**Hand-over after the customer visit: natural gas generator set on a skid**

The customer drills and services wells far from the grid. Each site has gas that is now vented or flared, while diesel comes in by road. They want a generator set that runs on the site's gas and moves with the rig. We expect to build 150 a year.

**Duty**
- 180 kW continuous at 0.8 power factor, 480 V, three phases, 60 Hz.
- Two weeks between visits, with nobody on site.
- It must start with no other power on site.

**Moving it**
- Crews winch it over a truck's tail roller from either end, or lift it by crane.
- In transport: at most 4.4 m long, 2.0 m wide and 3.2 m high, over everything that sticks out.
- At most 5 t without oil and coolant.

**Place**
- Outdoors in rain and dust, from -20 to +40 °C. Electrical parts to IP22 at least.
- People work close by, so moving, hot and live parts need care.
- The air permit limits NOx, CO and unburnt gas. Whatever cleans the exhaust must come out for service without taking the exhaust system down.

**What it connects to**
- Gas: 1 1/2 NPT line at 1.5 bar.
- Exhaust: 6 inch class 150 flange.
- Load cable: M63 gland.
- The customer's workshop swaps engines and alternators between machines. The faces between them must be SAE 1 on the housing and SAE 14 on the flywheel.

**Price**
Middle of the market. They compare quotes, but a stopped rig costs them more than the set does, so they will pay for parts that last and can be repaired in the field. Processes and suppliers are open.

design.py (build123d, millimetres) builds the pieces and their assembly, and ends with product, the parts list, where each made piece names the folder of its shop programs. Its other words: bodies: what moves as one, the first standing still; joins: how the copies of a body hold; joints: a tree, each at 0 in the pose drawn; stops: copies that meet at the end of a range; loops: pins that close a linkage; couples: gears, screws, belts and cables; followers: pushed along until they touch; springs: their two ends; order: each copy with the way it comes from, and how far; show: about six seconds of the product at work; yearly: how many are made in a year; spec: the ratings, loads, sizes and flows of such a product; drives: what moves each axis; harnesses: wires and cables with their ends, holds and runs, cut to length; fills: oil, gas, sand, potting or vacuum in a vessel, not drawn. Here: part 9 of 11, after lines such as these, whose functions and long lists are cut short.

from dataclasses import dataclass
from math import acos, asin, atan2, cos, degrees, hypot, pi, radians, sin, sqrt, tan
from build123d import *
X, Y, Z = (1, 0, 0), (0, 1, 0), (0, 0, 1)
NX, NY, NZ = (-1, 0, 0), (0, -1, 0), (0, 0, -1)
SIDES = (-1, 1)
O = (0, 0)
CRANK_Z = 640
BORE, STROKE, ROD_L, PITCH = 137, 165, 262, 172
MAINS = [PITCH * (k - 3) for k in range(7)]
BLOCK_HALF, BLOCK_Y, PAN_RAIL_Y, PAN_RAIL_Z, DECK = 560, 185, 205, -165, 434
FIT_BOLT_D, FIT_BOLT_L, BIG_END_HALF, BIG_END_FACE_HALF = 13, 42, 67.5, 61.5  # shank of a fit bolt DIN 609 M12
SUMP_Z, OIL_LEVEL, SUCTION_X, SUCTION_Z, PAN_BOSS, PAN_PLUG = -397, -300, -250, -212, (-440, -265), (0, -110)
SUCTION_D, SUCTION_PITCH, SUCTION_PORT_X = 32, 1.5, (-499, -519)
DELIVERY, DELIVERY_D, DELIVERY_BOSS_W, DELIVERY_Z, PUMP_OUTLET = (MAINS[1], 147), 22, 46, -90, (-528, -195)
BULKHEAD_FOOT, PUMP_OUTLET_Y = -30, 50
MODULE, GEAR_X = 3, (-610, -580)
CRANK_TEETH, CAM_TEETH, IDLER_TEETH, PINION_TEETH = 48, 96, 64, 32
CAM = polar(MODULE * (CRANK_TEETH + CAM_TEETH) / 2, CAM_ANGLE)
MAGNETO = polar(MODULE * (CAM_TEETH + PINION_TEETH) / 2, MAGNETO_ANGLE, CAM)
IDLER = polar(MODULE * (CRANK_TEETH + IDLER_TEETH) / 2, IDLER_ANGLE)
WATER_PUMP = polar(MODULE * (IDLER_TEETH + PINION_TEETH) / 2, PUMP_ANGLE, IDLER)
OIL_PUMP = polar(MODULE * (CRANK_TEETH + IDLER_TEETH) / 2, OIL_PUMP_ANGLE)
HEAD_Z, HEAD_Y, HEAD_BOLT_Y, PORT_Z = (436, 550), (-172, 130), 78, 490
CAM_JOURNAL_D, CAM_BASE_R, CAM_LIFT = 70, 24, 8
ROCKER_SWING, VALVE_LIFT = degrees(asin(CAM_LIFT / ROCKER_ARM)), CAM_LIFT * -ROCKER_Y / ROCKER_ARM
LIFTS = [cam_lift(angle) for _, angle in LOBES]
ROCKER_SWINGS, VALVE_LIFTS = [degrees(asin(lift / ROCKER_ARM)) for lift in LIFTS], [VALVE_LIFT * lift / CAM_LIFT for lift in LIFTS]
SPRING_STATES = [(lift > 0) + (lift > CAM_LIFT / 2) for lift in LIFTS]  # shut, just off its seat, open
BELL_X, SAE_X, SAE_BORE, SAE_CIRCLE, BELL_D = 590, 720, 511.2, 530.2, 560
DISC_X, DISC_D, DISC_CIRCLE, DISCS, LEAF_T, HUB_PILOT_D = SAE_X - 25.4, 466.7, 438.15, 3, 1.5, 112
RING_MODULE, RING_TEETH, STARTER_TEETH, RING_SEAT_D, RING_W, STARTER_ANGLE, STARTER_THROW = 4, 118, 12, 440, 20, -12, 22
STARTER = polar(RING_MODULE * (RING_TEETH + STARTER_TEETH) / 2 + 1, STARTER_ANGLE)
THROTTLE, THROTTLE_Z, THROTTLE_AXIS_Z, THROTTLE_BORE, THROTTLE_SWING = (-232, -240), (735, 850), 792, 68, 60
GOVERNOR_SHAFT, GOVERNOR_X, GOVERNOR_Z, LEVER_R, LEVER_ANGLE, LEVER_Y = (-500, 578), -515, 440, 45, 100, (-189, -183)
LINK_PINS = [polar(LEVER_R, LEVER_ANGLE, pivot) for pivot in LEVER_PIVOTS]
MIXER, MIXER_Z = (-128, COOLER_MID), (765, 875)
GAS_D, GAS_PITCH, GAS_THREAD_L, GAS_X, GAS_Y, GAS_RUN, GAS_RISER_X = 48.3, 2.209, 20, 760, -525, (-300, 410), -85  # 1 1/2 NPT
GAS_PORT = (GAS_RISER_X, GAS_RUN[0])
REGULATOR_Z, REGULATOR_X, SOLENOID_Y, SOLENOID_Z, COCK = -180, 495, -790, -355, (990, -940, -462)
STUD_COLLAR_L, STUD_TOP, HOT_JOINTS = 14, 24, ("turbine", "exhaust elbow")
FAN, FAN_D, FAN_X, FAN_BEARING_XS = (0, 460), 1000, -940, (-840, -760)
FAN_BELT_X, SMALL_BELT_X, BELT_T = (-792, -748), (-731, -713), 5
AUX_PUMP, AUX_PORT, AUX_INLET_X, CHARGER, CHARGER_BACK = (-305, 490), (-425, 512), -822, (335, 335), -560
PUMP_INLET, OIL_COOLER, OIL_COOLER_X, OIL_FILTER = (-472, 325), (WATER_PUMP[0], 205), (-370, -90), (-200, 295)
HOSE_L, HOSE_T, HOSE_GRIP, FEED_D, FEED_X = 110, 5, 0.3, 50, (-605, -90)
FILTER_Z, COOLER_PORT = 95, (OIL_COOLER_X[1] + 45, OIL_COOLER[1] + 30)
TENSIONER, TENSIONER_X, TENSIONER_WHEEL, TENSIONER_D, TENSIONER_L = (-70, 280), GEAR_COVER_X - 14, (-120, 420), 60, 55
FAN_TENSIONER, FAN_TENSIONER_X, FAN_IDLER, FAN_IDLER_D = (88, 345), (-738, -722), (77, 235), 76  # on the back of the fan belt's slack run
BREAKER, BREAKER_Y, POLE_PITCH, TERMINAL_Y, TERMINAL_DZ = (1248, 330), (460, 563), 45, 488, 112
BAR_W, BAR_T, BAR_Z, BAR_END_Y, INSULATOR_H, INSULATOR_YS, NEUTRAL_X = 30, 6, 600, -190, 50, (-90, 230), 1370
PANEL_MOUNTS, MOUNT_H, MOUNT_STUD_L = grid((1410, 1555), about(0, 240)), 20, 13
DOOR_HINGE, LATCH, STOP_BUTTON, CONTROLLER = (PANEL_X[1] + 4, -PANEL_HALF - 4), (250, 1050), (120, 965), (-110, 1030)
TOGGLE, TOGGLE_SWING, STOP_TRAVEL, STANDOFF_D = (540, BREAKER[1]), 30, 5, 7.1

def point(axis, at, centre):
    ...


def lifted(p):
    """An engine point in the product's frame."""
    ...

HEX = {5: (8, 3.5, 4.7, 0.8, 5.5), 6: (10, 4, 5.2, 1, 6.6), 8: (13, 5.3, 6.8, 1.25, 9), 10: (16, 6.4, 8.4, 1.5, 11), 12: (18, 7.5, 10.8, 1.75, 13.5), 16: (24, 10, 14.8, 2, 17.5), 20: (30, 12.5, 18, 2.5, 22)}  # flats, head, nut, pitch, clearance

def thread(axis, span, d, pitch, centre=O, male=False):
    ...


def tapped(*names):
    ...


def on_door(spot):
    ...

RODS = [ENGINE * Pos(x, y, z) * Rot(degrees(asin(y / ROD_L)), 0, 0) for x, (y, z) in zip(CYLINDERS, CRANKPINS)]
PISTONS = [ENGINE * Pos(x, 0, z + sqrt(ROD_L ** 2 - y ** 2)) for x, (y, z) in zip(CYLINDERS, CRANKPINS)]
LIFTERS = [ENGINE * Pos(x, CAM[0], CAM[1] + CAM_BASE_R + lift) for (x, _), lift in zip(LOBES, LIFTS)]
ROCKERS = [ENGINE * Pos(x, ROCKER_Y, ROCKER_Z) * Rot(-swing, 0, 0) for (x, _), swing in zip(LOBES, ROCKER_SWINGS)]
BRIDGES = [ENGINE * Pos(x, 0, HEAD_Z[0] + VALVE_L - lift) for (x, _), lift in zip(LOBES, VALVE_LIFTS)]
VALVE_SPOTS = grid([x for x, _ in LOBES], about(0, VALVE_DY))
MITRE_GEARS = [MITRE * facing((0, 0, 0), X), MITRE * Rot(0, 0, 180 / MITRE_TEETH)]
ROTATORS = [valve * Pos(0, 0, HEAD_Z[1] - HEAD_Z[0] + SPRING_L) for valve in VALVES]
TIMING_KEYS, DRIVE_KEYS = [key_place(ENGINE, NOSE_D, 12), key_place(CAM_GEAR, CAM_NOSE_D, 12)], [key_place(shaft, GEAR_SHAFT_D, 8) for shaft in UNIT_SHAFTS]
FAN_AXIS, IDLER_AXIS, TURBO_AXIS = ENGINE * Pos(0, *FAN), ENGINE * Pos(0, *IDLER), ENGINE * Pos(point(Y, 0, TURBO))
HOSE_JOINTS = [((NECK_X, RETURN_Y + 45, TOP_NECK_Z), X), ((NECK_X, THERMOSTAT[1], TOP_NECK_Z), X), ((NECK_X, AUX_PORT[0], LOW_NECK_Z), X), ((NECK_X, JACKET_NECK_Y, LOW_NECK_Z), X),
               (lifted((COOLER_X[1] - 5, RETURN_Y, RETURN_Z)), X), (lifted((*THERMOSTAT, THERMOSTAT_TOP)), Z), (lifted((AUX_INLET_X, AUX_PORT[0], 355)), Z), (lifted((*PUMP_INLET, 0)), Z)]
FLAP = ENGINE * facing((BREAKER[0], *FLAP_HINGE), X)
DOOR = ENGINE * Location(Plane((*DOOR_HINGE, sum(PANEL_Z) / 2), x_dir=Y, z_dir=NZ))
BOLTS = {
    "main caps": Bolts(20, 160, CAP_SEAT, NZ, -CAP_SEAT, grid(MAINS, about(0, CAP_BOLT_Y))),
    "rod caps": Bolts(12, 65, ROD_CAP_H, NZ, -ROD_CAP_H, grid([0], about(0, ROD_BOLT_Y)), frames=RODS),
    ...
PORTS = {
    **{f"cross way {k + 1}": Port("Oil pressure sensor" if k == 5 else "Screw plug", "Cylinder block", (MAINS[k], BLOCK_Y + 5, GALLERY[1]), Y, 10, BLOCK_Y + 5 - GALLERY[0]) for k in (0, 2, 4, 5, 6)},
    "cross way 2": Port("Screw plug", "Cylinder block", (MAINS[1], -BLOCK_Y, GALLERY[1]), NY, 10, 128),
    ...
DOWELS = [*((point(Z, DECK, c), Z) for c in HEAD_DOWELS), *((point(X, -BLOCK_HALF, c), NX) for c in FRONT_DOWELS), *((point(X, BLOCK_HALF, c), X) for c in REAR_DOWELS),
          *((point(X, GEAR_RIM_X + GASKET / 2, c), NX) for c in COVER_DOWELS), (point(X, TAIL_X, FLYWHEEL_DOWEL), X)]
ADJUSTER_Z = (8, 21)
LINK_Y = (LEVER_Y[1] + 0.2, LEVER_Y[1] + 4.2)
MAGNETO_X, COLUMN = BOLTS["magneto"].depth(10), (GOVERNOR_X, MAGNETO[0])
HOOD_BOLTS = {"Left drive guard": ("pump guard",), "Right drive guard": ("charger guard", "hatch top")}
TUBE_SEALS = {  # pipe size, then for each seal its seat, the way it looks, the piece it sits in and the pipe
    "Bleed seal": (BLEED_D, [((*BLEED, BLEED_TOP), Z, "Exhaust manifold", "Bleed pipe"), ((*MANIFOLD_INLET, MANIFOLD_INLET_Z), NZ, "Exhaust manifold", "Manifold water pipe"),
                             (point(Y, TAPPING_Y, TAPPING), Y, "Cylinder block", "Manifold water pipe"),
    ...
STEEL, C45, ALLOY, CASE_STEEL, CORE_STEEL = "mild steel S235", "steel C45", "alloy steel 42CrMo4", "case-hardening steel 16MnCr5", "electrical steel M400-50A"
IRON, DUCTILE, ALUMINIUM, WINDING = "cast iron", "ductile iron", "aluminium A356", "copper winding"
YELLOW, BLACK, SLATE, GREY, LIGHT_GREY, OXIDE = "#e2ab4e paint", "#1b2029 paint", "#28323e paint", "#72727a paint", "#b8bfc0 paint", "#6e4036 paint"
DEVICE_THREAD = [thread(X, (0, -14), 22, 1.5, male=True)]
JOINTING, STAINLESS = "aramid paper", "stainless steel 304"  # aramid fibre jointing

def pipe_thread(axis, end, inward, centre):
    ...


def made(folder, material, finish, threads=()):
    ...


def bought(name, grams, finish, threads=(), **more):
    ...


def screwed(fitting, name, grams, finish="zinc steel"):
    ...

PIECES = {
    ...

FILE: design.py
    "Piston ring": bought("piston ring 137 x 3, split clip", 48, "blackened steel", flexible=True),
    "Oil ring": bought("slotted oil control piston ring 137 x 5 with coil expander, split clip", 55, "blackened steel", flexible=True),
    "Piston pin": made("piston_pin", CASE_STEEL, "steel"),
    "Pin circlip": bought("piston pin wire clip 55 x 2.5", 6, "blackened steel", material="spring steel", flexible=True),
    "Front seal": bought("shaft seal 80 x 100 x 12", 45, "black rubber", material="rubber FKM"),
    "Rear seal": bought("shaft seal 150 x 180 x 12", 120, "black rubber", material="rubber FKM"),
    "Flywheel housing": made("flywheel_housing", IRON, YELLOW),
    "Rear gasket": made("rear_gasket", JOINTING, "#b8924a plastic"),
    "Flywheel": made("flywheel", IRON, "cast iron"),
    "Ring gear": made("ring_gear", C45, "steel"),
    "Starter": bought("starter motor 24 V 7 kW with solenoid and integral start relay", 24000, YELLOW),
    "Starter pinion": bought("starter motor 24 V 7 kW with solenoid and integral start relay", 600, "steel"),
    "Oil pan": made("oil_pan", ALUMINIUM, YELLOW),
    "Pan gasket": made("pan_gasket", JOINTING, "#b8924a plastic"),
    "Pan plug": bought("screw plug DIN 910 M24 x 1.5", 90, YELLOW, [thread(Y, (0, 14), 24, 1.5, male=True)]),
    "Oil pump": bought("gear oil pump 150 l/min with relief valve", 3000, "cast iron", [thread(X, SUCTION_PORT_X, SUCTION_D, SUCTION_PITCH, (0, SUCTION_Z)), thread(Y, (PUMP_OUTLET_Y, PUMP_OUTLET_Y - 20), 27, 2, PUMP_OUTLET)]),
    "Oil pump shaft": bought("gear oil pump 150 l/min with relief valve", 400, "steel"),
    "Suction pipe": made("suction_pipe", STEEL, "steel"),
    "Suction bell": bought("oil suction bell 130 with screen", 450, "steel"),
    "Delivery pipe": made("delivery_pipe", STEEL, "steel"),
    "Gear housing": made("gear_housing", IRON, YELLOW),
    "Gear cover": made("gear_cover", IRON, YELLOW),
    "Housing gasket": made("housing_gasket", JOINTING, "#b8924a plastic"),
    "Cover gasket": made("cover_gasket", JOINTING, "#b8924a plastic"),
    "Timing key": bought("parallel key DIN 6885 A 12 x 8 x 25", 17, "steel"),
    "Drive key": bought("parallel key DIN 6885 A 8 x 7 x 25", 10, "steel"),
    "Crank gear": made("crank_gear", CASE_STEEL, "steel"),
    "Cam gear": made("cam_gear", CASE_STEEL, "steel"),
    "Idler gear": made("idler_gear", CASE_STEEL, "steel"),
    "Idler bush": bought("wrapped bronze bush 50 x 55 x 30", 110, "bronze"),
    "Oil pump gear": made("oil_pump_gear", CASE_STEEL, "steel"),
    "Accessory gear": made("accessory_gear", CASE_STEEL, "steel"),
    "Idler stub": made("idler_stub", CASE_STEEL, "steel"),
    "Idler washer": made("idler_washer", "bronze CuSn12", "bronze"),
    "Camshaft": made("camshaft", ALLOY, "steel"),
    "Cam thrust plate": made("cam_thrust_plate", "phosphor bronze", "bronze"),
    "Head gasket": bought("head gasket with six fire rings", 1900, "blackened steel"),
    "Cylinder head": made("cylinder_head", IRON, YELLOW),
    "Valve guide": made("valve_guide", IRON, "cast iron"),
    "Seat insert": made("seat_insert", "tool steel H13", "steel"),
    "Valve": made("valve", "stainless steel 420", "steel"),
    "Exhaust valve": made("exhaust_valve", "nickel alloy 625", "steel"),
    "Valve spring": made("valve_spring", "spring steel", "blackened steel"),
    "Open valve spring": made("open_valve_spring", "spring steel", "blackened steel"),
    "Overlap valve spring": made("overlap_valve_spring", "spring steel", "blackened steel"),
    "Valve rotator": bought("valve rotator 38 with collet clip for 9.5 stem", 55, "steel"),
    "Valve bridge": made("valve_bridge", CASE_STEEL, "steel"),
    "Lifter": bought("roller lifter 28 x 80", 300, "steel"),
    "Pushrod": made("pushrod", C45, "steel"),
    "Rocker": made("rocker", ALLOY, "steel"),
    "Lash adjuster": bought("tappet adjusting screw M10 x 1 with lock nut", 24, "blackened steel", [thread(Z, ADJUSTER_Z, 10, 1, male=True)]),
    "Rocker stand": made("rocker_stand", DUCTILE, "cast iron"),
    "Rocker shaft": made("rocker_shaft", CASE_STEEL, "steel"),
    "Valve cover": made("valve_cover", ALUMINIUM, YELLOW),
    "Valve cover gasket": made("valve_cover_gasket", JOINTING, "#b8924a plastic"),
    "Spark plug": bought("spark plug M14 x 1.25 x 26.5", 70, "white plastic", [thread(Z, (0, -19), 14, 1.25, male=True)]),
    "Ignition coil": bought("flange-mounted ignition coil with plug extender", 800, YELLOW),
    "Breather": bought("crankcase breather M36 x 2", 650, YELLOW, [thread(Z, (0, -14), 36, 2, male=True)]),
    "Oil filler cap": bought("oil filler cap M36 x 2", 120, YELLOW, [thread(Z, (0, -14), 36, 2, male=True)]),
    "Breather header": made("breather_header", STEEL, YELLOW),
    "Breather branch": made("breather_branch", STEEL, YELLOW),
    "Fumes drain tube": made("fumes_drain_tube", STEEL, YELLOW),
    "Fumes tube clip": bought("two-hole pipe clip 28, band 20 x 3", 55, YELLOW, material=STEEL),
    "Inlet manifold": made("inlet_manifold", ALUMINIUM, YELLOW),
    "Inlet gasket": made("inlet_gasket", JOINTING, "#b8924a plastic"),
    "Flange gasket": made("flange_gasket", JOINTING, "#b8924a plastic"),
    "Throttle body": made("throttle_body", ALUMINIUM, YELLOW),
    "Throttle shaft": made("throttle_shaft", "stainless steel 303", "steel"),
    "Throttle seal": bought("O-ring 9 x 1.8", 0.2, "black rubber", material="rubber FKM"),
    "Butterfly": made("butterfly", "stainless steel 304", "steel"),
    "Throttle lever": made("throttle_lever", STEEL, "zinc steel"),
    "Link pin": made("link_pin", "stainless steel 303", "steel"),
    "Throttle link": made("throttle_link", STEEL, "zinc steel"),
    "Mixture bend": made("mixture_bend", ALUMINIUM, YELLOW),
    "Gas mixer": bought("diaphragm gas carburettor with stepper trim valve 24 V 6 W, 1 1/2 NPT gas inlet", 4600, YELLOW, tapped("mixer", "bend to mixer") + [thread(Z, (MIXER_Z[0] + 15, MIXER_Z[0] + 35), GAS_D, GAS_PITCH, GAS_PORT)]),
    "Air elbow": made("air_elbow", ALUMINIUM, YELLOW),
    "Charge duct": made("charge_duct", ALUMINIUM, YELLOW),
    "Charge hose": bought("four-ply hump hose 72 x 110, 3 bar, 200 C, with two constant-torque clips", 290, YELLOW, material="silicone"),
    "Aftercooler case": made("aftercooler_case", ALUMINIUM, YELLOW),
    "Aftercooler cover": made("aftercooler_cover", ALUMINIUM, YELLOW),
    "Aftercooler core": bought("finned water core 430 x 274 x 128 with three baffles", 17000, "copper"),
    "Aftercooler gasket": made("aftercooler_gasket", JOINTING, "#b8924a plastic"),
    "Water ferrule": bought("rubber water ferrule 50 x 45", 28, "black rubber", material="rubber EPDM"),
    "Water gasket": made("water_gasket", JOINTING, "#b8924a plastic"),
    "Aftercooler bracket": made("aftercooler_bracket", DUCTILE, YELLOW),
    "Water inlet": made("water_inlet", IRON, YELLOW),
    "Aftercooler feed pipe": made("aftercooler_feed_pipe", STEEL, YELLOW),
    "Return elbow": made("return_elbow", IRON, YELLOW),
    "Gas riser": made("gas_riser", STEEL, YELLOW, [pipe_thread(Z, REGULATOR_Z + 55, 1, (GAS_X, GAS_Y)), pipe_thread(Z, MIXER_Z[0] + 33, -1, GAS_PORT)]),
    "Gas regulator": bought("gas pressure regulator with unions 1 1/2 NPT, 2 to 7 kPa", 13000, YELLOW, [thread(Z, (REGULATOR_Z + side * 75, REGULATOR_Z + side * 52), GAS_D, GAS_PITCH, (GAS_X, GAS_Y)) for side in SIDES]),
    "Gas elbow pipe": made("gas_elbow_pipe", STEEL, YELLOW, [pipe_thread(Z, REGULATOR_Z - 55, -1, (GAS_X, GAS_Y)), pipe_thread(Y, SOLENOID_Y + 45, 1, (GAS_X, SOLENOID_Z))]),
    "Gas solenoid valve": bought("gas shut-off solenoid valve 1 1/2 NPT 24 V 20 W", 3200, "aluminium", [thread(Y, (side * 65, side * 42), GAS_D, GAS_PITCH) for side in SIDES]),
    "Gas inlet pipe": made("gas_inlet_pipe", STEEL, OXIDE, [pipe_thread(Y, SOLENOID_Y - 45, -1, (GAS_X, SOLENOID_Z)), pipe_thread(X, COCK[0] - 35, -1, COCK[1:])]),
    "Gas cock": bought("gas ball valve 1 1/2 NPT", 1300, OXIDE, [thread(X, (side * 55, side * 32), GAS_D, GAS_PITCH) for side in SIDES]),
    "Gas cock handle": bought("gas ball valve 1 1/2 NPT", 90, "zinc steel"),
    "Air cleaner": bought("dry air cleaner 325 with inlet stack", 9500, YELLOW, tapped("air cleaner", "cleaner lid")),
    "Air filter element": bought("pleated paper air filter element 240 x 423", 2400, "white plastic"),
    "Air cleaner lid": bought("air cleaner lid 350", 1500, YELLOW),
    "Air inlet cap": bought("air inlet rain cap 172 with clip", 1900, SLATE),
    "Air hose": bought("air hose 127 x 72", 170, YELLOW, material="rubber EPDM"),
    "Air hose clip": bought("worm-drive hose clip 120-140", 45, "stainless steel"),
    "Cleaner shelf": made("cleaner_shelf", STEEL, YELLOW),
    "Shelf stay": made("shelf_stay", STEEL, YELLOW),
    "Stay foot": made("stay_foot", STEEL, YELLOW),
    "Vent bracket": made("vent_bracket", STEEL, YELLOW),
    "Vent stack": made("vent_stack", STEEL, YELLOW),
    "Vent cap": bought("air inlet rain cap 114 with filter pad and clip", 800, SLATE),
    "Exhaust manifold": made("exhaust_manifold", DUCTILE, YELLOW),
    "Turbine housing": bought("turbocharger for 15 litres", 14000, OXIDE, tapped("turbine", "exhaust elbow")),
    "Compressor housing": bought("turbocharger for 15 litres", 4500, YELLOW, tapped("duct to turbo")),
    "Turbo rotor": bought("turbocharger for 15 litres", 1100, "steel"),
    "Exhaust elbow": made("exhaust_elbow", DUCTILE, OXIDE),
    "Exhaust gasket": made("exhaust_gasket", STAINLESS, "steel"),
    "Turbine gasket": made("turbine_gasket", STAINLESS, "steel"),
    "Elbow gasket": made("elbow_gasket", STAINLESS, "steel"),
    "Stack gasket": made("stack_gasket", STAINLESS, "steel"),
    "Accessory drive": made("accessory_drive", IRON, YELLOW),
    "Driving mitre gear": bought("hardened mitre gear, module 3, 20 teeth, bore 25", 120, "steel"),
    "Driven mitre gear": bought("hardened mitre gear, module 3, 20 teeth, bore 18", 150, "steel"),
    "Spring pin": bought("spring pin ISO 8752 5 x 32", 3, "blackened steel"),
    "Upright shaft": made("upright_shaft", ALLOY, "steel"),
    "Upright circlip": bought("circlip DIN 471 18 x 1.2", 1, "blackened steel", material="spring steel", flexible=True),
    "Upright bush": bought("sintered bronze bush 18 x 24 x 22", 30, "bronze"),
    "Governor ballhead": bought("hydraulic governor actuator 8 N m", 280, "steel"),
    "Magneto": bought("capacitor-discharge magneto for six cylinders", 6000, YELLOW),
    "Magneto shaft": bought("capacitor-discharge magneto for six cylinders", 1100, "steel"),
    "Governor": bought("hydraulic governor actuator 8 N m", 6500, YELLOW, tapped("governor")),
    "Governor shaft": bought("hydraulic governor actuator 8 N m", 150, "steel"),
    "Water pump": bought("gear-driven coolant pump 400 l/min", 13000, YELLOW),
    "Water pump shaft": bought("gear-driven coolant pump 400 l/min", 420, "steel"),
    "Oil cooler": bought("tube oil cooler with filter base and bypass valves", 21000, YELLOW, [thread(Z, (FILTER_Z, FILTER_Z - 18), 38.1, 1.588, OIL_FILTER, True)]),
    "Cooler gasket": made("cooler_gasket", JOINTING, "#b8924a plastic"),
    "Oil filter": bought("spin-on oil filter 135 x 245, 1 1/2-16", 1900, "#b01e24 paint", [thread(Z, (0, -20), 38.1, 1.588)]),
    "Bypass pipe": made("bypass_pipe", STEEL, YELLOW),
    "Manifold water pipe": made("manifold_water_pipe", STEEL, YELLOW),
    "Thermostat housing": made("thermostat_housing", IRON, YELLOW),
    "Thermostat": bought("wax thermostat 64, opens at 88 C", 180, "brass"),
    "Water outlet": made("water_outlet", IRON, BLACK),
    "Thermostat gasket": made("thermostat_gasket", JOINTING, "#b8924a plastic"),
    "Damper": bought("viscous crankshaft damper 300", 19000, YELLOW),
    "Crank pulley": made("crank_pulley", IRON, YELLOW),
    "Fan bracket": made("fan_bracket", DUCTILE, YELLOW),
    "Fan bearing inner": {"bought": "BEARING 6208"},
    "Fan bearing outer": {"bought": "BEARING 6208"},
    "Fan spacer": made("fan_spacer", STEEL, "steel"),
    "Fan lock nut": bought("lock nut KM7 M35 x 1.5", 70, "steel", [thread(X, (0, -8), 35, 1.5)]),
    "Fan hub": made("fan_hub", IRON, YELLOW),
    "Fan": bought("engine cooling fan 1000, eight steel blades", 19000, BLACK),
    "Fan belt": bought("ribbed belt 12PK 1625", 385, "black rubber", material="rubber EPDM"),
    "Pump belt": bought("ribbed belt 5PK 965", 95, "black rubber", material="rubber EPDM"),
    "Belt tensioner": bought("spring-loaded belt tensioner with pulley 60", 1300, YELLOW),
    "Tensioner pulley": bought("spring-loaded belt tensioner with pulley 60", 450, "steel"),
    "Fan tensioner": bought("spring-loaded belt tensioner 45 N m with foot and flat pulley 76", 2200, YELLOW),
    "Fan tensioner pulley": bought("spring-loaded belt tensioner 45 N m with foot and flat pulley 76", 700, "steel"),
    "Charger belt": bought("ribbed belt 5PK 1345", 135, "black rubber", material="rubber EPDM"),
    "Aftercooler pump": bought("belt-driven water pump 150 l/min with thermostatic inlet valve", 15000, YELLOW, tapped("belt guard")),
    "Aftercooler pump pulley": bought("belt-driven water pump 150 l/min with thermostatic inlet valve", 1600, YELLOW),
    "Charger": bought("charging alternator 24 V 60 A", 8000, YELLOW),
    "Charger pulley": bought("charging alternator 24 V 60 A", 1250, OXIDE),
    "Charger guard": made("charger_guard", STEEL, YELLOW),
    "Charger guard back": made("charger_guard_back", STEEL, YELLOW),
    "Pump guard": made("pump_guard", STEEL, BLACK),
    "Hood hatch": made("hood_hatch", STEEL, BLACK),
    "Belt guard": made("belt_guard", STEEL, YELLOW),
    "Left drive guard": made("left_drive_guard", STEEL, BLACK),
    "Right drive guard": made("right_drive_guard", STEEL, BLACK),
    "Guard ear": made("guard_ear", STEEL, BLACK),
    "Support beam": made("support_beam", STEEL, YELLOW),
    "Support cheek": made("support_cheek", STEEL, YELLOW),
    "Support foot": made("support_foot", STEEL, YELLOW),
    "Support gusset": made("support_gusset", STEEL, YELLOW),
    "Oil level regulator": bought("oil level regulator with sight glass", 2300, YELLOW),
    "Coupling disc": made("coupling_disc", "spring steel", "steel"),
    "Drive hub": made("drive_hub", C45, "steel"),
    "Rotor shaft": made("rotor_shaft", C45, "steel"),
    "Alternator fan": made("alternator_fan", ALUMINIUM, "aluminium"),
    "Rotor core": made("rotor_core", CORE_STEEL, "steel"),
    "Balancing disc": made("balancing_disc", STEEL, "steel"),
    "Rotor key": bought("parallel key DIN 6885 A 28 x 16 x 125", 420, "steel"),
    "Armature key": bought("parallel key DIN 6885 A 20 x 12 x 45", 77, "steel"),
    "Damper plate": made("damper_plate", "copper ETP", "copper"),
    "Damper bar": made("damper_bar", "copper ETP", "copper"),
    "Pole wedge": made("pole_wedge", "G10 laminate", "#9aa86a plastic"),
    "Field coil": made("field_coil", WINDING, "copper"),
    "Rear bearing inner": {"bought": "BEARING 6315"},
    "Rear bearing outer": {"bought": "BEARING 6315"},
    "Bearing ring seal": bought("O-ring 158 x 4", 10, "black rubber", material="rubber FKM"),
    "Exciter armature": made("exciter_armature", CORE_STEEL, "steel"),
    "Exciter winding": made("exciter_winding", WINDING, "copper"),
    "Rectifier": bought("rotating rectifier, six diodes 70 A 1200 V with varistor", 1400, "aluminium"),
    "Adaptor": made("adaptor", DUCTILE, YELLOW),
    "Outlet screen": made("outlet_screen", STEEL, YELLOW),
    "Stator barrel": made("stator_barrel", STEEL, YELLOW),
    "Frame ring": made("frame_ring", STEEL, YELLOW),
    "Stator bar": made("stator_bar", STEEL, YELLOW),
    "Stator core": made("stator_core", CORE_STEEL, "steel"),
    "Stator winding": made("stator_winding", WINDING, "copper"),
    "Alternator foot": made("alternator_foot", STEEL, YELLOW),
    "Foot gusset": made("foot_gusset", STEEL, YELLOW),
    "Box rail": made("box_rail", STEEL, YELLOW),
    "End bell": made("end_bell", IRON, YELLOW),
    "Exciter stator": made("exciter_stator", CORE_STEEL, "steel"),
    "Exciter field coil": made("exciter_field_coil", WINDING, "copper"),
    "Terminal box": made("terminal_box", STEEL, YELLOW),
    "Nut strip": made("nut_strip", STEEL, YELLOW),
    "Rear panel": made("rear_panel", STEEL, YELLOW),
    "Exciter cover": made("exciter_cover", STEEL, YELLOW),
    "Exciter cover end": made("exciter_cover_end", STEEL, YELLOW),
    "Box lid": made("box_lid", STEEL, YELLOW),
    "Terminal shelf": made("terminal_shelf", STEEL, "zinc steel"),
    "Bar insulator": bought("standoff insulator 40 x 50, M10, 1000 V", 110, "#a02820 plastic", [thread(Z, (0, 19), 10, 1.5), thread(Z, (INSULATOR_H, INSULATOR_H - 19), 10, 1.5)], material="BMC"),
    "Phase bar": made("phase_bar", "copper ETP", "copper"),
    "Neutral bar": made("neutral_bar", "copper ETP", "copper"),
    "Load bar": made("load_bar", "copper ETP", "copper"),
    "Board standoff": {"bought": "STANDOFF M5x15"},
    "Regulator board": made("regulator_board", "FR4", "green plastic"),
    "Breaker box": made("breaker_box", STEEL, YELLOW),
    "Breaker box rim": made("breaker_box_rim", STEEL, YELLOW),
    "Breaker cover": made("breaker_cover", STEEL, YELLOW),
    "Load gland": bought("cable gland M63 x 1.5", 420, "zinc steel", [thread(X, (0, -14), 63, 1.5, male=True)]),
    "Gland nut": bought("gland lock nut M63 x 1.5", 70, "zinc steel", [thread(X, (0, -6), 63, 1.5)]),
    "Breaker bridge": made("breaker_bridge", STEEL, "zinc steel"),
    "Breaker": bought("moulded-case circuit breaker 3-pole 400 A 480 V 35 kA with 24 V shunt trip", 6000, "dark grey plastic", tapped("line terminals", "load terminals")),
    "Breaker toggle": bought("moulded-case circuit breaker 3-pole 400 A 480 V 35 kA with 24 V shunt trip", 60, "black plastic"),
    "Toggle flap": made("toggle_flap", STEEL, "dark grey paint"),
    "Flap hinge": bought("weld-on hinge 100 with 90 degree stop", 60, YELLOW, material=STEEL),
    "Flap hinge leaf": bought("weld-on hinge 100 with 90 degree stop", 50, YELLOW, material=STEEL),
    "Panel mount": bought("rubber mount 40 x 20 with two studs M8", 65, "black rubber", [thread(Z, span, 8, 1.25, male=True) for span in ((0, -MOUNT_STUD_L), (MOUNT_H, MOUNT_H + MOUNT_STUD_L))]),
    "Control cabinet": made("control_cabinet", STEEL, YELLOW),
    "Door stop": made("door_stop", STEEL, YELLOW),
    "Door gasket": made("door_gasket", "foam", "black rubber"),
    "Breaker cover gasket": made("breaker_cover_gasket", "foam", "black rubber"),
    "Flap gasket": made("flap_gasket", "foam", "black rubber"),
    "Panel door": made("panel_door", STEEL, SLATE),
    "Controller frame": made("controller_frame", STEEL, SLATE),
    "Door hinge": bought("weld-on hinge 300 with 90 degree stop", 190, YELLOW, material=STEEL),
    "Door hinge leaf": bought("weld-on hinge 300 with 90 degree stop", 160, SLATE, material=STEEL),
    "Controller": bought("generator set controller 24 V 10 W with two displays and keypad", 2200, "grey plastic"),
    "Panel lamp": bought("pilot lamp 22 mm 24 V LED", 30, "black plastic", DEVICE_THREAD),
    "Stop switch": bought("emergency stop button 22 mm, two break contacts", 70, "black plastic", DEVICE_THREAD),
    "Stop button": bought("emergency stop button 22 mm, two break contacts", 20, "#c0281e plastic"),
    "Latch housing": bought("quarter-turn cam latch 22 mm", 45, "black plastic", DEVICE_THREAD),
    "Latch knob": bought("quarter-turn cam latch 22 mm", 35, "black plastic"),
    "Latch cam": bought("latch cam 40, cranked", 20, "zinc steel"),
    "Device nut": bought("panel nut M22 x 1.5", 8, "zinc steel", [thread(X, (0, -6), 22, 1.5)]),
    "Current transformer": bought("three-phase current transformer 400/5 A, 45 mm centres", 750, "black plastic", tapped("current transformer")),
    "Regulator transformer": bought("isolating transformer 277 V to 60 V, 320 VA, with primary fuse", 5600, "blackened steel", threads=tapped("transformer")),
    "Mounting plate": made("mounting_plate", STEEL, YELLOW),
    "Device rail": bought("slotted DIN rail 35 x 7.5 x 420", 135, "zinc steel"),
    "Sensing fuses": bought("three-pole fuse holder with fuses 10 x 38, 2 A 600 V, with rail clip", 190, "white plastic", material="PA6"),
    "Terminal strip": bought("20-way terminal strip 4 mm2 with bridges and rail clip", 210, "grey plastic", material="PA6"),
    "Control breaker": bought("miniature circuit breaker 1-pole C10 24 V DC with rail clip", 120, "white plastic", material="PA6"),
    "Relay": bought("modular changeover relay 24 V 25 A with rail clip", 110, "white plastic", material="PA6"),
    "Loom grommet": bought("two-wall cable grommet 50 x 25, bore 18", 70, "black rubber", material="rubber EPDM"),
    "Grommet": bought("cable grommet 25 x 3, bore 14", 5, "black rubber", material="rubber EPDM"),
    "Weld stud": bought("weld-on earth stud M12 with collar and nut", 65, "zinc steel", material=STEEL),
    "Panel stud": bought("weld-on earth stud M6 with collar and nut", 9, "zinc steel", material=STEEL),
    "Tie mount": bought("weld-on cable tie bridge 40 x 10", 5, YELLOW, material=STEEL),
    "Hose clip": bought("P-clip 10, M5", 7, "zinc steel"),
    "Gas pipe clip": bought("two-hole pipe clip 48, band 30 x 4", 190, YELLOW, material=STEEL),
    "Battery fuse": bought("sealed blade fuse holder with fuse 15 A 32 V, on a tube clip 28", 45, "black plastic", material="PA6"),
    **screwed("Screw plug", "socket screw plug DIN 906 M14 x 1.5", 10, YELLOW),
    **screwed("Hose nipple", "hose nipple M14 x 1.5 with union nut, ISO 8434-1 10L", 60, YELLOW),
    **screwed("Large hose nipple", "hose nipple M27 x 2 with union nut, ISO 8434-1 22L", 160, YELLOW),
    **screwed("Oil pressure sensor", "oil pressure sensor 0 to 10 bar, 4 to 20 mA, M14 x 1.5", 110),
    **screwed("Coolant sensor", "coolant temperature sensor, two-wire, M14 x 1.5", 55, "brass"),
    **screwed("Speed sensor", "magnetic speed pickup M16 x 1.5", 130),
    **screwed("Dipstick", "dipstick with guide tube M16 x 1.5", 160, YELLOW),
    **screwed("Eye bolt", "lifting eye bolt DIN 580 M20", 450, YELLOW),
    "Core plug": bought("cup plug DIN 443 40", 25, YELLOW, material=STAINLESS),
    "Gallery plug": bought("cup plug DIN 443 22", 10, "zinc steel"),
    "Bleed seal": bought("tube seal 30 x 38 x 12", 8, "black rubber", material="rubber EPDM"),
    "Feed seal": bought("tube seal 50 x 58 x 12", 12, "black rubber", material="rubber EPDM"),
    "Breather seal": bought("tube seal 38 x 46 x 12", 9, "black rubber", material="rubber NBR"),
    "Dowel": {"bought": "ISO2338 12x24"},
    **{f"Bolt M{b.d}x{b.length}": {"bought": f"ISO4017 M{b.d}x{b.length}"} for name, b in BOLTS.items() if name not in ("rod caps", "mounts below", "mounts above")},
    "Bolt M12x65": bought("hexagon fit bolt DIN 609 M12 x 65, class 10.9", 80, "blackened steel", [thread(Z, (-FIT_BOLT_L, -BOLTS["rod caps"].length), 12, HEX[12][3], male=True)]),
    **{f"Nut M{b.d}": {"bought": f"ISO4032 M{b.d}"} for b in BOLTS.values() if b.nuts},
    "Turbine stud": bought("stud M10 x 54, heat-resistant steel A286", 30, "stainless steel", [thread(Z, (-BOLTS["turbine"].length, STUD_TOP), 10, 1.5, male=True)]),
    "Turbine nut": bought("all-metal lock nut M10 with collar 14, heat-resistant steel A286", 24, "stainless steel", [thread(Z, (STUD_COLLAR_L, STUD_COLLAR_L + HEX[10][2]), 10, 1.5)]),
}


# ---- Names of copies
def copies(*names):
    """'Post' stands for Post-1, 'Post-2' for that copy, 'Post-2:4' for the second to the fourth."""
    found = []
    for name in names:
        piece, _, numbers = name.partition("-")
        first, _, last = (numbers or "1").partition(":")
        found += [f"{piece}-{k}" for k in range(int(first), int(last or first) + 1)]
    return found


def share(piece, k, count):
    """The k-th lot of so many copies."""
    return f"{piece}-{count * (k - 1) + 1}:{count * k}"


def bolt_copies(name):
    b = BOLTS[name]
    before = sum(other.count for other in list(BOLTS.values())[:list(BOLTS).index(name)] if (other.d, other.length, other.spacer) == (b.d, b.length, 0))
    return copies(f"Bolt M{b.d}x{b.length}-{before + 1}:{before + b.count}")


def nut_copies(name):
    b = BOLTS[name]
    before = sum(other.count for other in list(BOLTS.values())[:list(BOLTS).index(name)] if other.nuts and other.d == b.d)
    return copies(f"Nut M{b.d}-{before + 1}:{before + b.count}") if b.nuts else []


def fasteners(*names):
    return [copy for name in names for copy in bolt_copies(name) + nut_copies(name)]


def fitting_copy(name):
    fitting = PORTS[name].fitting
    return f"{fitting}-{[other for other, port in PORTS.items() if port.fitting == fitting].index(name) + 1}"


def spring_copy(valve):
    """The spring of the valve with that number."""
    states = [SPRING_STATES[k // 2] for k in range(valve)]
    return f"{('Valve spring', 'Overlap valve spring', 'Open valve spring')[states[-1]]}-{states.count(states[-1])}"


def valve_pair(bridge):
    return share("Valve" if bridge % 2 else "Exhaust valve", (bridge + 1) // 2, 2)


SIX, TWELVE, ALL_VALVES = range(1, 7), range(1, 13), range(1, 25)

# ---- Bodies and joints
BARE_DOOR = copies("Panel door", "Controller frame", "Door hinge leaf", "Panel lamp-1:2", "Stop switch", "Latch housing", "Device nut-1:4", "Panel stud-2", "Tie mount-3:4")
BODIES = {
    "frame": copies("Skid beam-1:2", "Cylinder block"),
    "crank": copies("Crankshaft", "Timing key-1", "Crank gear", "Damper", "Crank pulley", f"Dowel-{len(DOWELS)}", "Flywheel", "Ring gear", "Spring pin-3:4", f"Coupling disc-1:{DISCS}", "Drive hub", "Rotor shaft", "Alternator fan",
                    "Rotor key-1:2", "Rotor core", "Damper plate-1:2", "Damper bar-1:12", "Field coil-1:4", "Pole wedge-1:4", "Balancing disc", "Rear bearing inner", "Armature key", "Exciter armature", "Exciter winding", "Rectifier")
             + fasteners("flywheel", "pulley", "disc to hub", "disc to flywheel", "rectifier"),
    **{f"rod {k}": copies(f"Connecting rod-{k}", f"Rod cap-{k}", f"Small end bush-{k}", share("Rod shell", k, 2)) + bolt_copies("rod caps")[2 * k - 2:2 * k] for k in SIX},
    **{f"piston {k}": copies(f"Piston-{k}", f"Piston pin-{k}", share("Piston ring", k, 2), f"Oil ring-{k}", share("Pin circlip", k, 2)) for k in SIX},  # pins and rings float in their pistons
    "camshaft": copies("Camshaft", "Timing key-2", "Cam gear"),
    **{f"lifter {k}": copies(f"Lifter-{k}", f"Pushrod-{k}") for k in TWELVE},  # a pushrod also rocks a little in its cup
    **{f"rocker {k}": copies(f"Rocker-{k}", f"Lash adjuster-{k}") for k in TWELVE},
    **{f"valves {k}": copies(f"Valve bridge-{k}", valve_pair(k), share("Valve rotator", k, 2)) for k in TWELVE},
    "idler": copies("Idler gear", "Idler bush"),
    "magneto": copies("Magneto shaft", "Drive key-1", "Accessory gear-1", "Driving mitre gear", "Spring pin-1"),
    "water pump": copies("Water pump shaft", "Drive key-2", "Accessory gear-2"),
    "oil pump": copies("Oil pump shaft", "Drive key-3", "Oil pump gear"),
    "governor drive": copies("Upright shaft", "Driven mitre gear", "Spring pin-2", "Upright circlip", "Governor ballhead"),
    "fan": copies("Fan hub", "Fan", "Fan bearing outer-1:2") + fasteners("fan"),
    "aftercooler pump": copies("Aftercooler pump pulley"),
    "tensioner": copies("Tensioner pulley"),
    "fan tensioner": copies("Fan tensioner pulley"),
    "charger": copies("Charger pulley"),
    "turbo": copies("Turbo rotor"),
    "governor": copies("Governor shaft", "Throttle lever-1", "Link pin-1"),
    "link": copies("Throttle link"),
    "throttle": copies("Throttle shaft", "Throttle seal", "Butterfly", "Throttle lever-2", "Link pin-2") + fasteners("butterfly"),
    "pinion": copies("Starter pinion"),
    "gas cock": copies("Gas cock handle"),
    "toggle": copies("Breaker toggle"),
    "flap": copies("Toggle flap", "Flap hinge leaf"),
    "door": BARE_DOOR + copies("Door gasket", "Controller") + fasteners("controller"),
    "latch": copies("Latch knob", "Latch cam"),
    "stop button": copies("Stop button"),
}


def joint(kind, name, at, axis, on="frame", **more):
    return {"name": name, "type": kind, "on": on, "moves": name, "at": list(at), "axis": axis, **more}


def spindle(name, x, centre):
    return joint("hinge", name, lifted((x, *centre)), X)


def travel(length, done):
    """The range of a joint that has done that part of its way."""
    return [-done, length - done]


TOP_CENTRE = CRANK_Z + STROKE / 2 + ROD_L
JOINTS = [
    spindle("crank", 0, O),
    *(joint("hinge", f"rod {k}", RODS[k - 1].position, X, "crank") for k in SIX),
    *(joint("slide", f"piston {k}", PISTONS[k - 1].position, NZ, range=travel(STROKE, TOP_CENTRE - PISTONS[k - 1].position.Z)) for k in SIX),
    spindle("camshaft", 0, CAM),
    *(joint("slide", f"lifter {k}", LIFTERS[k - 1].position, Z, range=travel(CAM_LIFT, LIFTS[k - 1])) for k in TWELVE),
    *(joint("hinge", f"rocker {k}", ROCKERS[k - 1].position, NX, range=travel(ROCKER_SWING, ROCKER_SWINGS[k - 1])) for k in TWELVE),
    *(joint("slide", f"valves {k}", BRIDGES[k - 1].position, NZ, range=travel(VALVE_LIFT, VALVE_LIFTS[k - 1])) for k in TWELVE),
    spindle("idler", sum(GEAR_X) / 2, IDLER),
    spindle("magneto", MAGNETO_X, MAGNETO),
    spindle("water pump", -BLOCK_HALF, WATER_PUMP),
    spindle("oil pump", MAINS[0], OIL_PUMP),
    joint("hinge", "governor drive", lifted((*COLUMN, GOVERNOR_Z)), Z),
    spindle("fan", sum(FAN_BEARING_XS) / 2, FAN),
    spindle("aftercooler pump", SMALL_BELT_X[1], AUX_PUMP),
    spindle("tensioner", SMALL_BELT_X[1], TENSIONER_WHEEL),
    spindle("fan tensioner", sum(FAN_TENSIONER_X) / 2, FAN_IDLER),
    spindle("charger", SMALL_BELT_X[1], CHARGER),
    joint("hinge", "turbo", TURBO_AXIS.position, Y, holds_by="load"),
    joint("hinge", "governor", lifted(point(Y, LEVER_Y[0], GOVERNOR_SHAFT)), NY, range=[0, THROTTLE_SWING]),
    joint("hinge", "link", lifted(point(Y, sum(LINK_Y) / 2, LINK_PINS[0])), Y, "governor"),
    joint("hinge", "throttle", lifted((*THROTTLE, THROTTLE_AXIS_Z)), NY),
    joint("slide", "pinion", lifted((BELL_X, *STARTER)), X, range=[0, STARTER_THROW]),  # once in mesh it also turns, and cranks the ring gear
    joint("hinge", "gas cock", lifted(COCK), Z, range=[0, 90], holds_by=["Gas cock-1", "Gas cock handle-1"]),
    joint("hinge", "toggle", lifted((BREAKER[0], *TOGGLE)), X, range=[0, TOGGLE_SWING], holds_by=["Breaker-1", "Breaker toggle-1"], after={"flap": 90}),
    joint("hinge", "flap", FLAP.position, X, range=[0, 90], holds_by="hand"),
    joint("hinge", "door", DOOR.position, NZ, range=[0, 90], holds_by="hand", after={"latch": 90}),
    joint("hinge", "latch", on_door(LATCH).position, X, "door", holds_by=["Latch housing-1", "Latch knob-1"]),  # stops inside the latch end it at 0 and 90
    joint("slide", "stop button", on_door(STOP_BUTTON).position, NX, "door", range=[0, STOP_TRAVEL], holds_by=["Stop switch-1", "Stop button-1"]),
]
STOPS = [{"joint": name, "at": at, "between": copies(*pair)} for name, at, *pair in (
    ("gas cock", 0, "Gas cock handle", "Gas cock"), ("gas cock", 90, "Gas cock handle", "Gas cock"),
    ("toggle", 0, "Breaker toggle", "Breaker"), ("toggle", TOGGLE_SWING, "Breaker toggle", "Breaker"),
    ("flap", 0, "Toggle flap", "Breaker cover"), ("flap", 90, "Flap hinge leaf", "Flap hinge"),
    ("door", 0, "Panel door", "Door stop"), ("door", 90, "Door hinge leaf", "Door hinge"),
    ("stop button", 0, "Stop button", "Stop switch"), ("stop button", STOP_TRAVEL, "Stop button", "Stop switch"))]
LOOPS = [
    *({"between": [f"rod {k}", f"piston {k}"], "at": list(PISTONS[k - 1].position), "axis": X} for k in SIX),
    {"between": ["link", "throttle"], "at": lifted(point(Y, sum(LINK_Y) / 2, LINK_PINS[1])), "axis": Y},
]

COUPLES = [
    *({"follows": follows, "drive": drive, "ratio": ratio, "between": copies(*gears)} for follows, drive, ratio, *gears in (
        ("camshaft", "crank", -CRANK_TEETH / CAM_TEETH, "Cam gear", "Crank gear"),
        ("idler", "crank", -CRANK_TEETH / IDLER_TEETH, "Idler gear", "Crank gear"),
        ("oil pump", "crank", -CRANK_TEETH / IDLER_TEETH, "Oil pump gear", "Crank gear"),
        ("magneto", "camshaft", -CAM_TEETH / PINION_TEETH, "Accessory gear-1", "Cam gear"),
        ("water pump", "idler", -IDLER_TEETH / PINION_TEETH, "Accessory gear-2", "Idler gear"),
        ("governor drive", "magneto", -1, "Driven mitre gear", "Driving mitre gear"))),
    *({"follows": follows, "drive": drive, "belt": f"{band}-1", "between": copies(*wheels)} for follows, drive, band, *wheels in (
        ("fan", "crank", "Fan belt", "Fan hub", "Crank pulley"),
        ("charger", "crank", "Charger belt", "Charger pulley", "Crank pulley"),
        ("aftercooler pump", "fan", "Pump belt", "Aftercooler pump pulley", "Fan hub"),
        ("tensioner", "fan", "Pump belt", "Tensioner pulley", "Fan hub"))),
    {"follows": "fan tensioner", "drive": "crank", "belt": "Fan belt-1", "between": copies("Fan tensioner pulley", "Crank pulley"), "crossed": True},  # it runs on the belt's back
]
FOLLOWERS = [{"joint": f"{name} {k}", "between": [f"{piece}-{k}", pusher], "toward": -1} for k in TWELVE for name, piece, pusher in (
    ("lifter", "Lifter", "Camshaft-1"), ("rocker", "Lash adjuster", f"Pushrod-{k}"), ("valves", "Valve bridge", f"Rocker-{k}"))]
VALVE_SPRINGS = [{"copy": spring_copy(k), "from": ["frame", lifted((*VALVE_SPOTS[k - 1], HEAD_Z[1]))], "to": [f"valves {(k + 1) // 2}", list(ROTATORS[k - 1].position)]} for k in ALL_VALVES]
RPM = 1800
DRIVES = [
    {"joint": "crank", "by": ["Cylinder liner-1", "Piston-1"], "rated": 1140, "peak": 1300, "speed": 6 * RPM, "brake": False},
    {"joint": "governor", "by": ["Governor-1", "Governor shaft-1"], "rated": 8, "peak": 10, "speed": 200, "brake": False},
    {"joint": "pinion", "by": ["Starter-1", "Starter pinion-1"], "rated": 200, "peak": 400, "speed": 300, "brake": False},
]


# ---- Joins
def joined(how, base, *names):
    """Joins the copies of each name to those of the base, shared out evenly."""
    bases = copies(base)
    return [[copy, bases[k * len(bases) // len(lot)], how] for lot in map(copies, names) for k, copy in enumerate(lot)]


def spanning(how, base, *names):
    """Joins the copies of each name to every copy of the base."""
    return [[copy, other, how] for copy in copies(*names) for other in copies(base)]


HOSE_ENDS = [("Top tank", "Aftercooler return pipe"), ("Top tank", "Jacket outlet pipe"), ("Bottom tank", "Aftercooler suction pipe"), ("Bottom tank", "Jacket suction pipe"),
             ("Aftercooler return pipe", "Return elbow"), ("Water outlet", "Jacket outlet pipe"), ("Aftercooler suction pipe", "Aftercooler pump"), ("Jacket suction pipe", "Water pump")]
SHROUD_SIDES = ("shroud left", "shroud right")
RAIL_DEVICES = ("Sensing fuses", "Terminal strip", "Control breaker", "Relay-1:3")
JOINS = [
    # skid and frames
    *spanning("weld", "Skid beam-1:2", "Cross member-1:7", "Drag pipe-1:2"),
    *joined("weld", "Skid beam-1:2", "Skid shoe-1:4", "Brace lug-1:2"),
    *joined("weld", "Drag pipe-1:2", "Drag cap-1:4"),
    *spanning("weld", "Cross member-1:2", "Skid stringer-1:2"),
    *spanning("weld", "Cross member-2:3", "Engine pad-1:2"),
    *spanning("weld", "Cross member-4:5", "Bed rail-1:2"),
    *joined("weld", "Bed rail-1:2", "Bed pad-1:2"),
    *joined("weld", "Cross member-7", "Radiator post-1:2"),
    *joined("weld", "Cross member-3", "Tie mount-7"),
    *joined("weld", "Radiator post-1:2", "Radiator seat-1:2"),
    *joined("weld", "Battery tray", "Skid beam-2", "Cross member-4"),
    *joined("weld", "Skid beam-2", "Stand post-1:3", "Weld stud-3"),
    *joined("weld", "Stand rail", "Stand post-1:3", "Tank saddle-1:2"),
    *joined("weld", "Oil tank shell", "Tank saddle-1:2", "Oil tank end-1:2", "Tank socket", "Tank outlet"),
    *joined("clamp", "Battery-1:2", "Plus clamp-1:2", "Minus clamp-1:2"),
    *joined("weld", "Box post", "Hoop foot-1", "Hoop bar", "Back plate", "Post sleeve-1:2"),
    *joined("weld", "Box post-2", "Hoop foot-2", "Hoop bar", "Back plate", "Post sleeve-3:4"),
    *joined("weld", "Back plate", "Canopy"),
    *spanning("weld", "Roof rail-1:2", "Hoop bar", "Cradle bar", "Roof tie-1:4"),
    *joined("weld", "Roof rail-1:2", "Rail sleeve-1:2", "Rail sleeve-3:4"),
    *joined("weld", "Roof rail-1", "Lifting eye-1:2", "Pipe strap"),
    *spanning("weld", "Cradle arm-1:2", "Cradle bar"),
    *joined("weld", "Cradle arm-1:2", "Arm sleeve-1:2", "Arm sleeve-3:4"),
    # muffler
    *joined("weld", "Muffler shell", "Muffler socket-1:6", "Muffler rear head", "Muffler front head", "Muffler baffle-1:2", "Catalyst ring-1:2", "Exhaust riser", "Muffler saddle-1:2"),
    *joined("weld", "Muffler baffle-1:2", "Baffle tube-1:2"),
    *joined("weld", "Muffler front head", "Muffler outlet", "Muffler eye"),
    *joined("weld", "Muffler outlet", "Outlet flange"),
    *joined("weld", "Exhaust riser", "Riser flange", "Probe boss-1:2"),
    *joined("weld", "Muffler saddle-1:2", "Saddle foot-1:2"),
    *joined("weld", "Catalyst cover", "Band lug-1:4"),
    *joined("glue", "Catalyst cover", "Hatch gasket"),
    *joined("weld", "Right drive guard", "Left drive guard", "Guard ear-2:3"),
    *joined("weld", "Left drive guard", "Guard ear-1"),
    *(join for half, patterns in HOOD_BOLTS.items() for name in patterns for join in joined("weld", half, *nut_copies(name))),
    *joined("weld", "Catalyst band", "Band latch-1:4"),
    *joined("weld", "Muffler shell", "Catalyst band"),
    # cooling
    *joined("weld", "Radiator side-1:2", "Side rib-1:4"),
    *joined("weld", "Fan shroud", "Fan ring", "Brace ear-1:2", *nut_copies("fan guard")),
    *(join for k, side in enumerate(SHROUD_SIDES, 1) for join in joined("weld", f"Radiator side-{k}", *nut_copies(side))),
    *joined("press", "Top tank", "Hose barb-1"),
    *joined("weld", "Aftercooler return pipe", "Hose barb-2"),
    *joined("weld", "Jacket outlet pipe", "Bleed pipe"),
    *joined("clamp", "Water hose-1:8", "Water hose clip-1:16"),
    *(join for k, ends in enumerate(HOSE_ENDS, 1) for end in ends for join in joined("press", end, f"Water hose-{k}")),  # pushed on, and held by the clips
    *(join for name, (_, seats) in TUBE_SEALS.items() for k, seat in enumerate(seats, 1) for end in seat[2:] for join in joined("press", end, f"{name}-{k}")),
    # engine
    *joined("press", "Cylinder block", "Core plug-1:4", "Gallery plug-1:2", "Dowel-1:6"),
    *joined("press", "Gear housing", "Dowel-7:8"),
    *joined("press", "Cylinder head", "Core plug-5:6", "Valve guide-1:24", "Seat insert-1:24"),
    *joined("press", "Exhaust manifold", "Core plug-7:8"),
    *joined("press", "Crankshaft", "Dowel-9", "Crank gear"),
    *joined("press", "Flywheel", "Ring gear", "Spring pin-3:4"),  # the ring is shrunk on warm
    *joined("press", "Connecting rod-1:6", "Small end bush-1:6"),
    *joined("snap", "Piston-1:6", "Piston ring-1:12", "Oil ring-1:6", "Pin circlip-1:12"),
    *(join for k in TWELVE for join in joined("snap", valve_pair(k), share("Valve rotator", k, 2))),  # the spring wedges the collet into the stem's groove
    *(join for k in TWELVE for join in spanning("rests", valve_pair(k), f"Valve bridge-{k}")),
    *joined("rests", "Lifter-1:12", "Pushrod-1:12"),  # bridges and pushrods are also captive under their rockers
    *joined("press", "Cylinder liner-1:6", "Liner seal-1:12"),
    *joined("press", "Gear cover", "Front seal"),
    *joined("press", "Flywheel housing", "Rear seal"),
    *joined("press", "Camshaft", "Cam gear"),
    *joined("press", "Idler gear", "Idler bush"),
    *joined("press", "Magneto shaft", "Accessory gear-1", "Spring pin-1"),
    *joined("press", "Water pump shaft", "Accessory gear-2"),
    *joined("press", "Oil pump shaft", "Oil pump gear"),
    *joined("press", "Upright shaft", "Spring pin-2"),
    *joined("snap", "Upright shaft", "Upright circlip"),
    *joined("press", "Accessory drive", "Upright bush-1:2"),
    *joined("weld", "Suction pipe", "Suction bell"),
    *joined("crimp", "Delivery pipe", fitting_copy("pump outlet"), fitting_copy("delivery")),
    *joined("weld", "Breather header", "Breather branch", "Fumes drain tube"),
    *joined("press", "Governor shaft", "Throttle lever-1"),
    *joined("press", "Throttle shaft", "Throttle lever-2", "Throttle seal"),
    *joined("press", "Throttle lever-1:2", "Link pin-1:2"),
    *joined("press", "Aftercooler case", "Water ferrule-1:2"),
    *joined("press", "Air hose", "Air cleaner", "Compressor housing"),
    *joined("clamp", "Air hose", "Air hose clip-1:2"),
    *joined("press", "Charge hose", "Charge duct-1:2"),
    *joined("clamp", "Air cleaner", "Air inlet cap"),
    *joined("clamp", "Vent stack", "Vent cap"),
    *joined("clamp", "Gas riser", "Gas pipe clip"),
    *joined("clamp", "Fumes drain tube", "Fumes tube clip-1:2", "Battery fuse"),
    *joined("weld", "Shelf stay", "Cleaner shelf", "Stay foot"),
    *joined("weld", "Vent bracket", "Vent stack"),
    *joined("press", "Fan hub", "Fan bearing outer-1:2"),
    *joined("press", "Fan bracket", "Fan bearing inner-1:2"),
    *joined("weld", "Support beam", "Support cheek-1:2"),
    *joined("weld", "Support cheek-1:2", "Support foot-1:2", "Support gusset-1:2"),
    *joined("weld", "Support foot-1:2", "Support gusset-1:2"),
    # alternator
    *joined("press", "Rotor shaft", "Drive hub", "Alternator fan", "Rotor core", "Balancing disc", "Rear bearing inner", "Exciter armature"),  # shrunk on warm
    *joined("press", "Rear bearing outer", "Bearing ring seal"),
    *spanning("braze", "Damper plate-1:2", "Damper bar-1:12"),
    *joined("glue", "Rotor core", "Field coil-1:4", "Pole wedge-1:4"),  # this and the next three are bonded by the impregnating resin
    *joined("glue", "Exciter armature", "Exciter winding"),
    *joined("glue", "Exciter stator", "Exciter field coil-1:8"),
    *joined("glue", "Stator core", "Stator winding"),
    *joined("weld", "Stator core", "Stator bar-1:6"),
    *joined("weld", "Stator barrel", "Stator bar-1:6", "Frame ring-1:2", "Alternator foot-1:2", "Foot gusset-1:4", "Box rail-1:2", "Lifting eye-3", "Weld stud-1", "Tie mount-1"),
    *joined("weld", "Alternator foot-2", "Weld stud-2"),
    *joined("weld", "Alternator foot-1:2", "Foot gusset-1:4"),
    # boxes
    *joined("weld", "Exciter cover end", "Exciter cover", *nut_copies("rear seam")),
    *joined("press", "Terminal box", "Board standoff-1:4"),
    *joined("weld", "Breaker box", "Breaker box rim"),
    *joined("weld", "Breaker cover", "Flap hinge"),
    *joined("weld", "Toggle flap", "Flap hinge leaf"),
    *joined("weld", "Control cabinet", "Door stop", "Door hinge", "Mounting plate", "Panel stud-1", "Panel stud-3", "Tie mount-2"),
    *joined("snap", "Device rail", *RAIL_DEVICES),
    *joined("weld", "Terminal box", "Tie mount-5:6", "Nut strip-1:2"),
    *joined("weld", "Panel door", "Controller frame", "Door hinge leaf", "Panel stud-2", "Tie mount-3:4"),
    *joined("glue", "Panel door", "Door gasket"),
    *joined("glue", "Breaker cover", "Breaker cover gasket", "Flap gasket"),
    *joined("press", "Latch knob", "Latch cam"),
]


# ---- Order of assembly
def base(*names):
    return [{"put": [name for name in names if name[0] == "@"] or copies(*names)}]


def put(way, distance, *names, **more):
    """One step for each name; the copies of a name go in together."""
    return [{**base(name)[0], "from": list(way), "travel": distance, **more} for name in names]


def put_unit(way, distance, *names):
    return [{"put": copies(*names), "from": list(way), "travel": distance}]


def put_ends(axis, distance, name):
    """Two copies, one from each end of the axis."""
    return [step for side, copy in zip(SIDES, copies(name)) for step in put(Vector(axis) * side, distance, copy)]


def led(name, *path, **more):
    return [{**base(name)[0], "path": [list(move) for move in path], **more}]


def in_place(how, name):
    return [{"put": copies(name), "in_place": how}]


def group(name, *steps):
    return [{"group": name, "steps": sum(steps, [])}]


def way_of(place, way):
    return (place * Pos(way)).position - place.position


def fasten(*names):
    steps = []
    for name in names:
        b, count = BOLTS[name], len(BOLTS[name].centres)
        for k, frame in enumerate(b.frames):
            lot, way = slice(k * count, (k + 1) * count), way_of(frame, b.way)
            steps += put_unit(way, b.length + 2, *bolt_copies(name)[lot])
            if b.nuts:
                steps += put_unit(-way, b.length - b.grip + 2, *nut_copies(name)[lot])
    return steps


def fasten_each(*names, aside=(0, 0, 0), outward=0):
    """Where room is short, bolts and nuts come one by one, from the side or from outside their pattern."""
    steps = []
    for name, b in zip(names, map(BOLTS.get, names)):
        middle = sum((place.position for place in b.places()), Vector()) / b.count
        for lot, reach in ((bolt_copies(name), b.length + 2), (nut_copies(name), b.grip - b.length - 2)):
            for copy, place in zip(lot, b.places()):
                sideways = Vector(aside) + ((place.position - middle).normalized() * outward if outward else Vector())
                steps += led(copy, *(move for move in (way_of(place, Z) * reach, sideways) if move.length))
    return steps


def hot_copies(name, piece):
    return share(piece, HOT_JOINTS.index(name) + 1, BOLTS[name].count)


def fit_studs(name):
    return put(BOLTS[name].way, BOLTS[name].length, hot_copies(name, "Turbine stud"))


def fit_collar_nuts(name):
    """They come one by one from outside their pattern."""
    b = BOLTS[name]
    middle = sum((place.position for place in b.places()), Vector()) / b.count
    return [step for copy, place in zip(copies(hot_copies(name, "Turbine nut")), b.places()) for step in led(copy, Vector(b.way) * (STUD_TOP + 0.5), (place.position - middle).normalized() * 25)]


def fit_ports(piece, *left_out):
    return [step for name, port in PORTS.items() if port.piece == piece and name not in left_out for step in put(port.way, 45, fitting_copy(name))]


def piston_copies(k):
    return BODIES[f"piston {k}"] + copies(f"Connecting rod-{k}", f"Small end bush-{k}", f"Rod shell-{2 * k - 1}")


def piston_steps(k):
    return group(f"piston {k}", base(f"Connecting rod-{k}"), put(X, 50, f"Small end bush-{k}"), put(way_of(RODS[k - 1], NZ), 60, f"Rod shell-{2 * k - 1}"), put(Z, 110, f"Piston-{k}"),
                 put(X, 130, f"Piston pin-{k}"), put_ends(X, 15, share("Pin circlip", k, 2)), put(Z, 50, f"Oil ring-{k}", *copies(share("Piston ring", k, 2))[::-1])) + put(NZ, 620, f"@piston {k}")  # in service they pass through the top of the liner


def rod_cap_steps(k):
    way = way_of(RODS[k - 1], NZ)
    return group(f"rod cap {k}", base(f"Rod cap-{k}"), put(-way, 60, f"Rod shell-{2 * k}")) + led(f"@rod cap {k}", way * 20, (0, 0, -260))


def rocker_steps(k):
    return group(f"rockers {k}", base(f"Rocker stand-{k}"), put(Z, 60, share("Rocker", k, 2)), put(X, 115, f"Rocker shaft-{k}"),
                 *(put(way_of(ROCKERS[n - 1], Z), 30, f"Lash adjuster-{n}") for n in (2 * k - 1, 2 * k))) + put(Z, 120, f"@rockers {k}")


def hose_steps(k, back):
    """A hose with its clips, slid onto a pipe or neck from the side back (1 or -1) of its joint."""
    way = Vector(HOSE_JOINTS[k - 1][1])
    return group(f"hose {k}", base(f"Water hose-{k}"), put_ends(way, 30, share("Water hose clip", k, 2))) + put(way * back, HOSE_L / 2 + 5, f"@hose {k}")


SHORT_BLOCK = [
    base("Cylinder block"), put(Y, 20, "Core plug-1:4", "Earth stud-1"), put_ends(X, 20, "Gallery plug-1:2"), fit_ports("Cylinder block", "dipstick"),
    put(Z, 20, "Dowel-1:2"), put(NX, 20, "Dowel-3:4"), put(X, 20, "Dowel-5:6"),
    *(group(f"liner {k}", base(f"Cylinder liner-{k}"), put(NZ, 60, *copies(share("Liner seal", k, 2))[::-1])) + put(Z, 290, f"@liner {k}") for k in SIX),
    *map(piston_steps, SIX),
    led("Piston jet-1:6", (0, 0, -14), (-8, 0, 0), (0, 0, -320)), put(NZ, 320, "Thrust washer-1:2", "Main shell-1:7"),
    put(NZ, 330, "Crankshaft", aside={copy: [0, 0, 30] for k in SIX[1:-1] for copy in piston_copies(k)}),  # the four low pistons are pushed up their bores
    *map(rod_cap_steps, SIX), fasten("rod caps"),
    put(NZ, 180, "Main shell-8:14", "Main cap-1:7"), fasten("main caps"),
    put(NX, 1150, "Camshaft"), put(Y, 80, "Cam thrust plate"), put(Z, 260, "Lifter-1:12"),
]
GEAR_TRAIN = [
    put(NX, 110, "Housing gasket", "Gear housing"), fasten("gear housing"),
    group("oil pump", base("Oil pump", "Oil pump shaft"), put(way_of(DRIVE_KEYS[2], Y), 10, "Drive key-3"), put(NX, 40, "Oil pump gear"),
          group("suction", base("Suction pipe"), put(NZ, 30, "Suction bell")), put(X, 30, "@suction"), fit_ports("Oil pump"), put(Y, 25, "Delivery pipe")),
    put(NZ, 160, "@oil pump"), fasten("oil pump"),
    group("accessory drive", base("Accessory drive"), put(Z, 240, "Upright bush-1", "Upright bush-2"), put(NX, 80, "Driven mitre gear"), put(Z, 250, "Upright shaft"),
          put(way_of(MITRE_GEARS[1], NX), 65, "Spring pin-2"), put(Z, 25, "Upright circlip"), fit_ports("Accessory drive"),
          group("magneto", base("Magneto", "Magneto shaft"), put(NX, 140, "Driving mitre gear"), put(Y, 40, "Spring pin-1"), put(way_of(DRIVE_KEYS[0], Y), 10, "Drive key-1")),
          put(X, 180, "@magneto"), fasten("magneto"), put(NX, 40, "Accessory gear-1")),
    put(X, 65, "@accessory drive"), fasten_each("accessory drive", outward=25),
    group("water pump", base("Water pump", "Water pump shaft"), put(way_of(DRIVE_KEYS[1], Y), 10, "Drive key-2"), put(NX, 40, "Accessory gear-2"), put(Z, 20, "Bleed seal-4"), put(X, 20, "Feed seal-3")),
    put(X, 60, "@water pump"), fasten("water pump"),
    *(put(way_of(key, Y), 10, f"Timing key-{k}") for k, key in enumerate(TIMING_KEYS, 1)),
    put(NX, 90, "Crank gear", "Cam gear"),
    group("idler", base("Idler gear"), put(NX, 55, "Idler bush", "Idler stub"), put(X, 25, "Idler washer")), put(NX, 70, "@idler"), fasten("idler stub"),
    put(NX, 50, "Dowel-7:8", "Cover gasket", "Gear cover", "Front seal"), fasten("gear cover"),
]
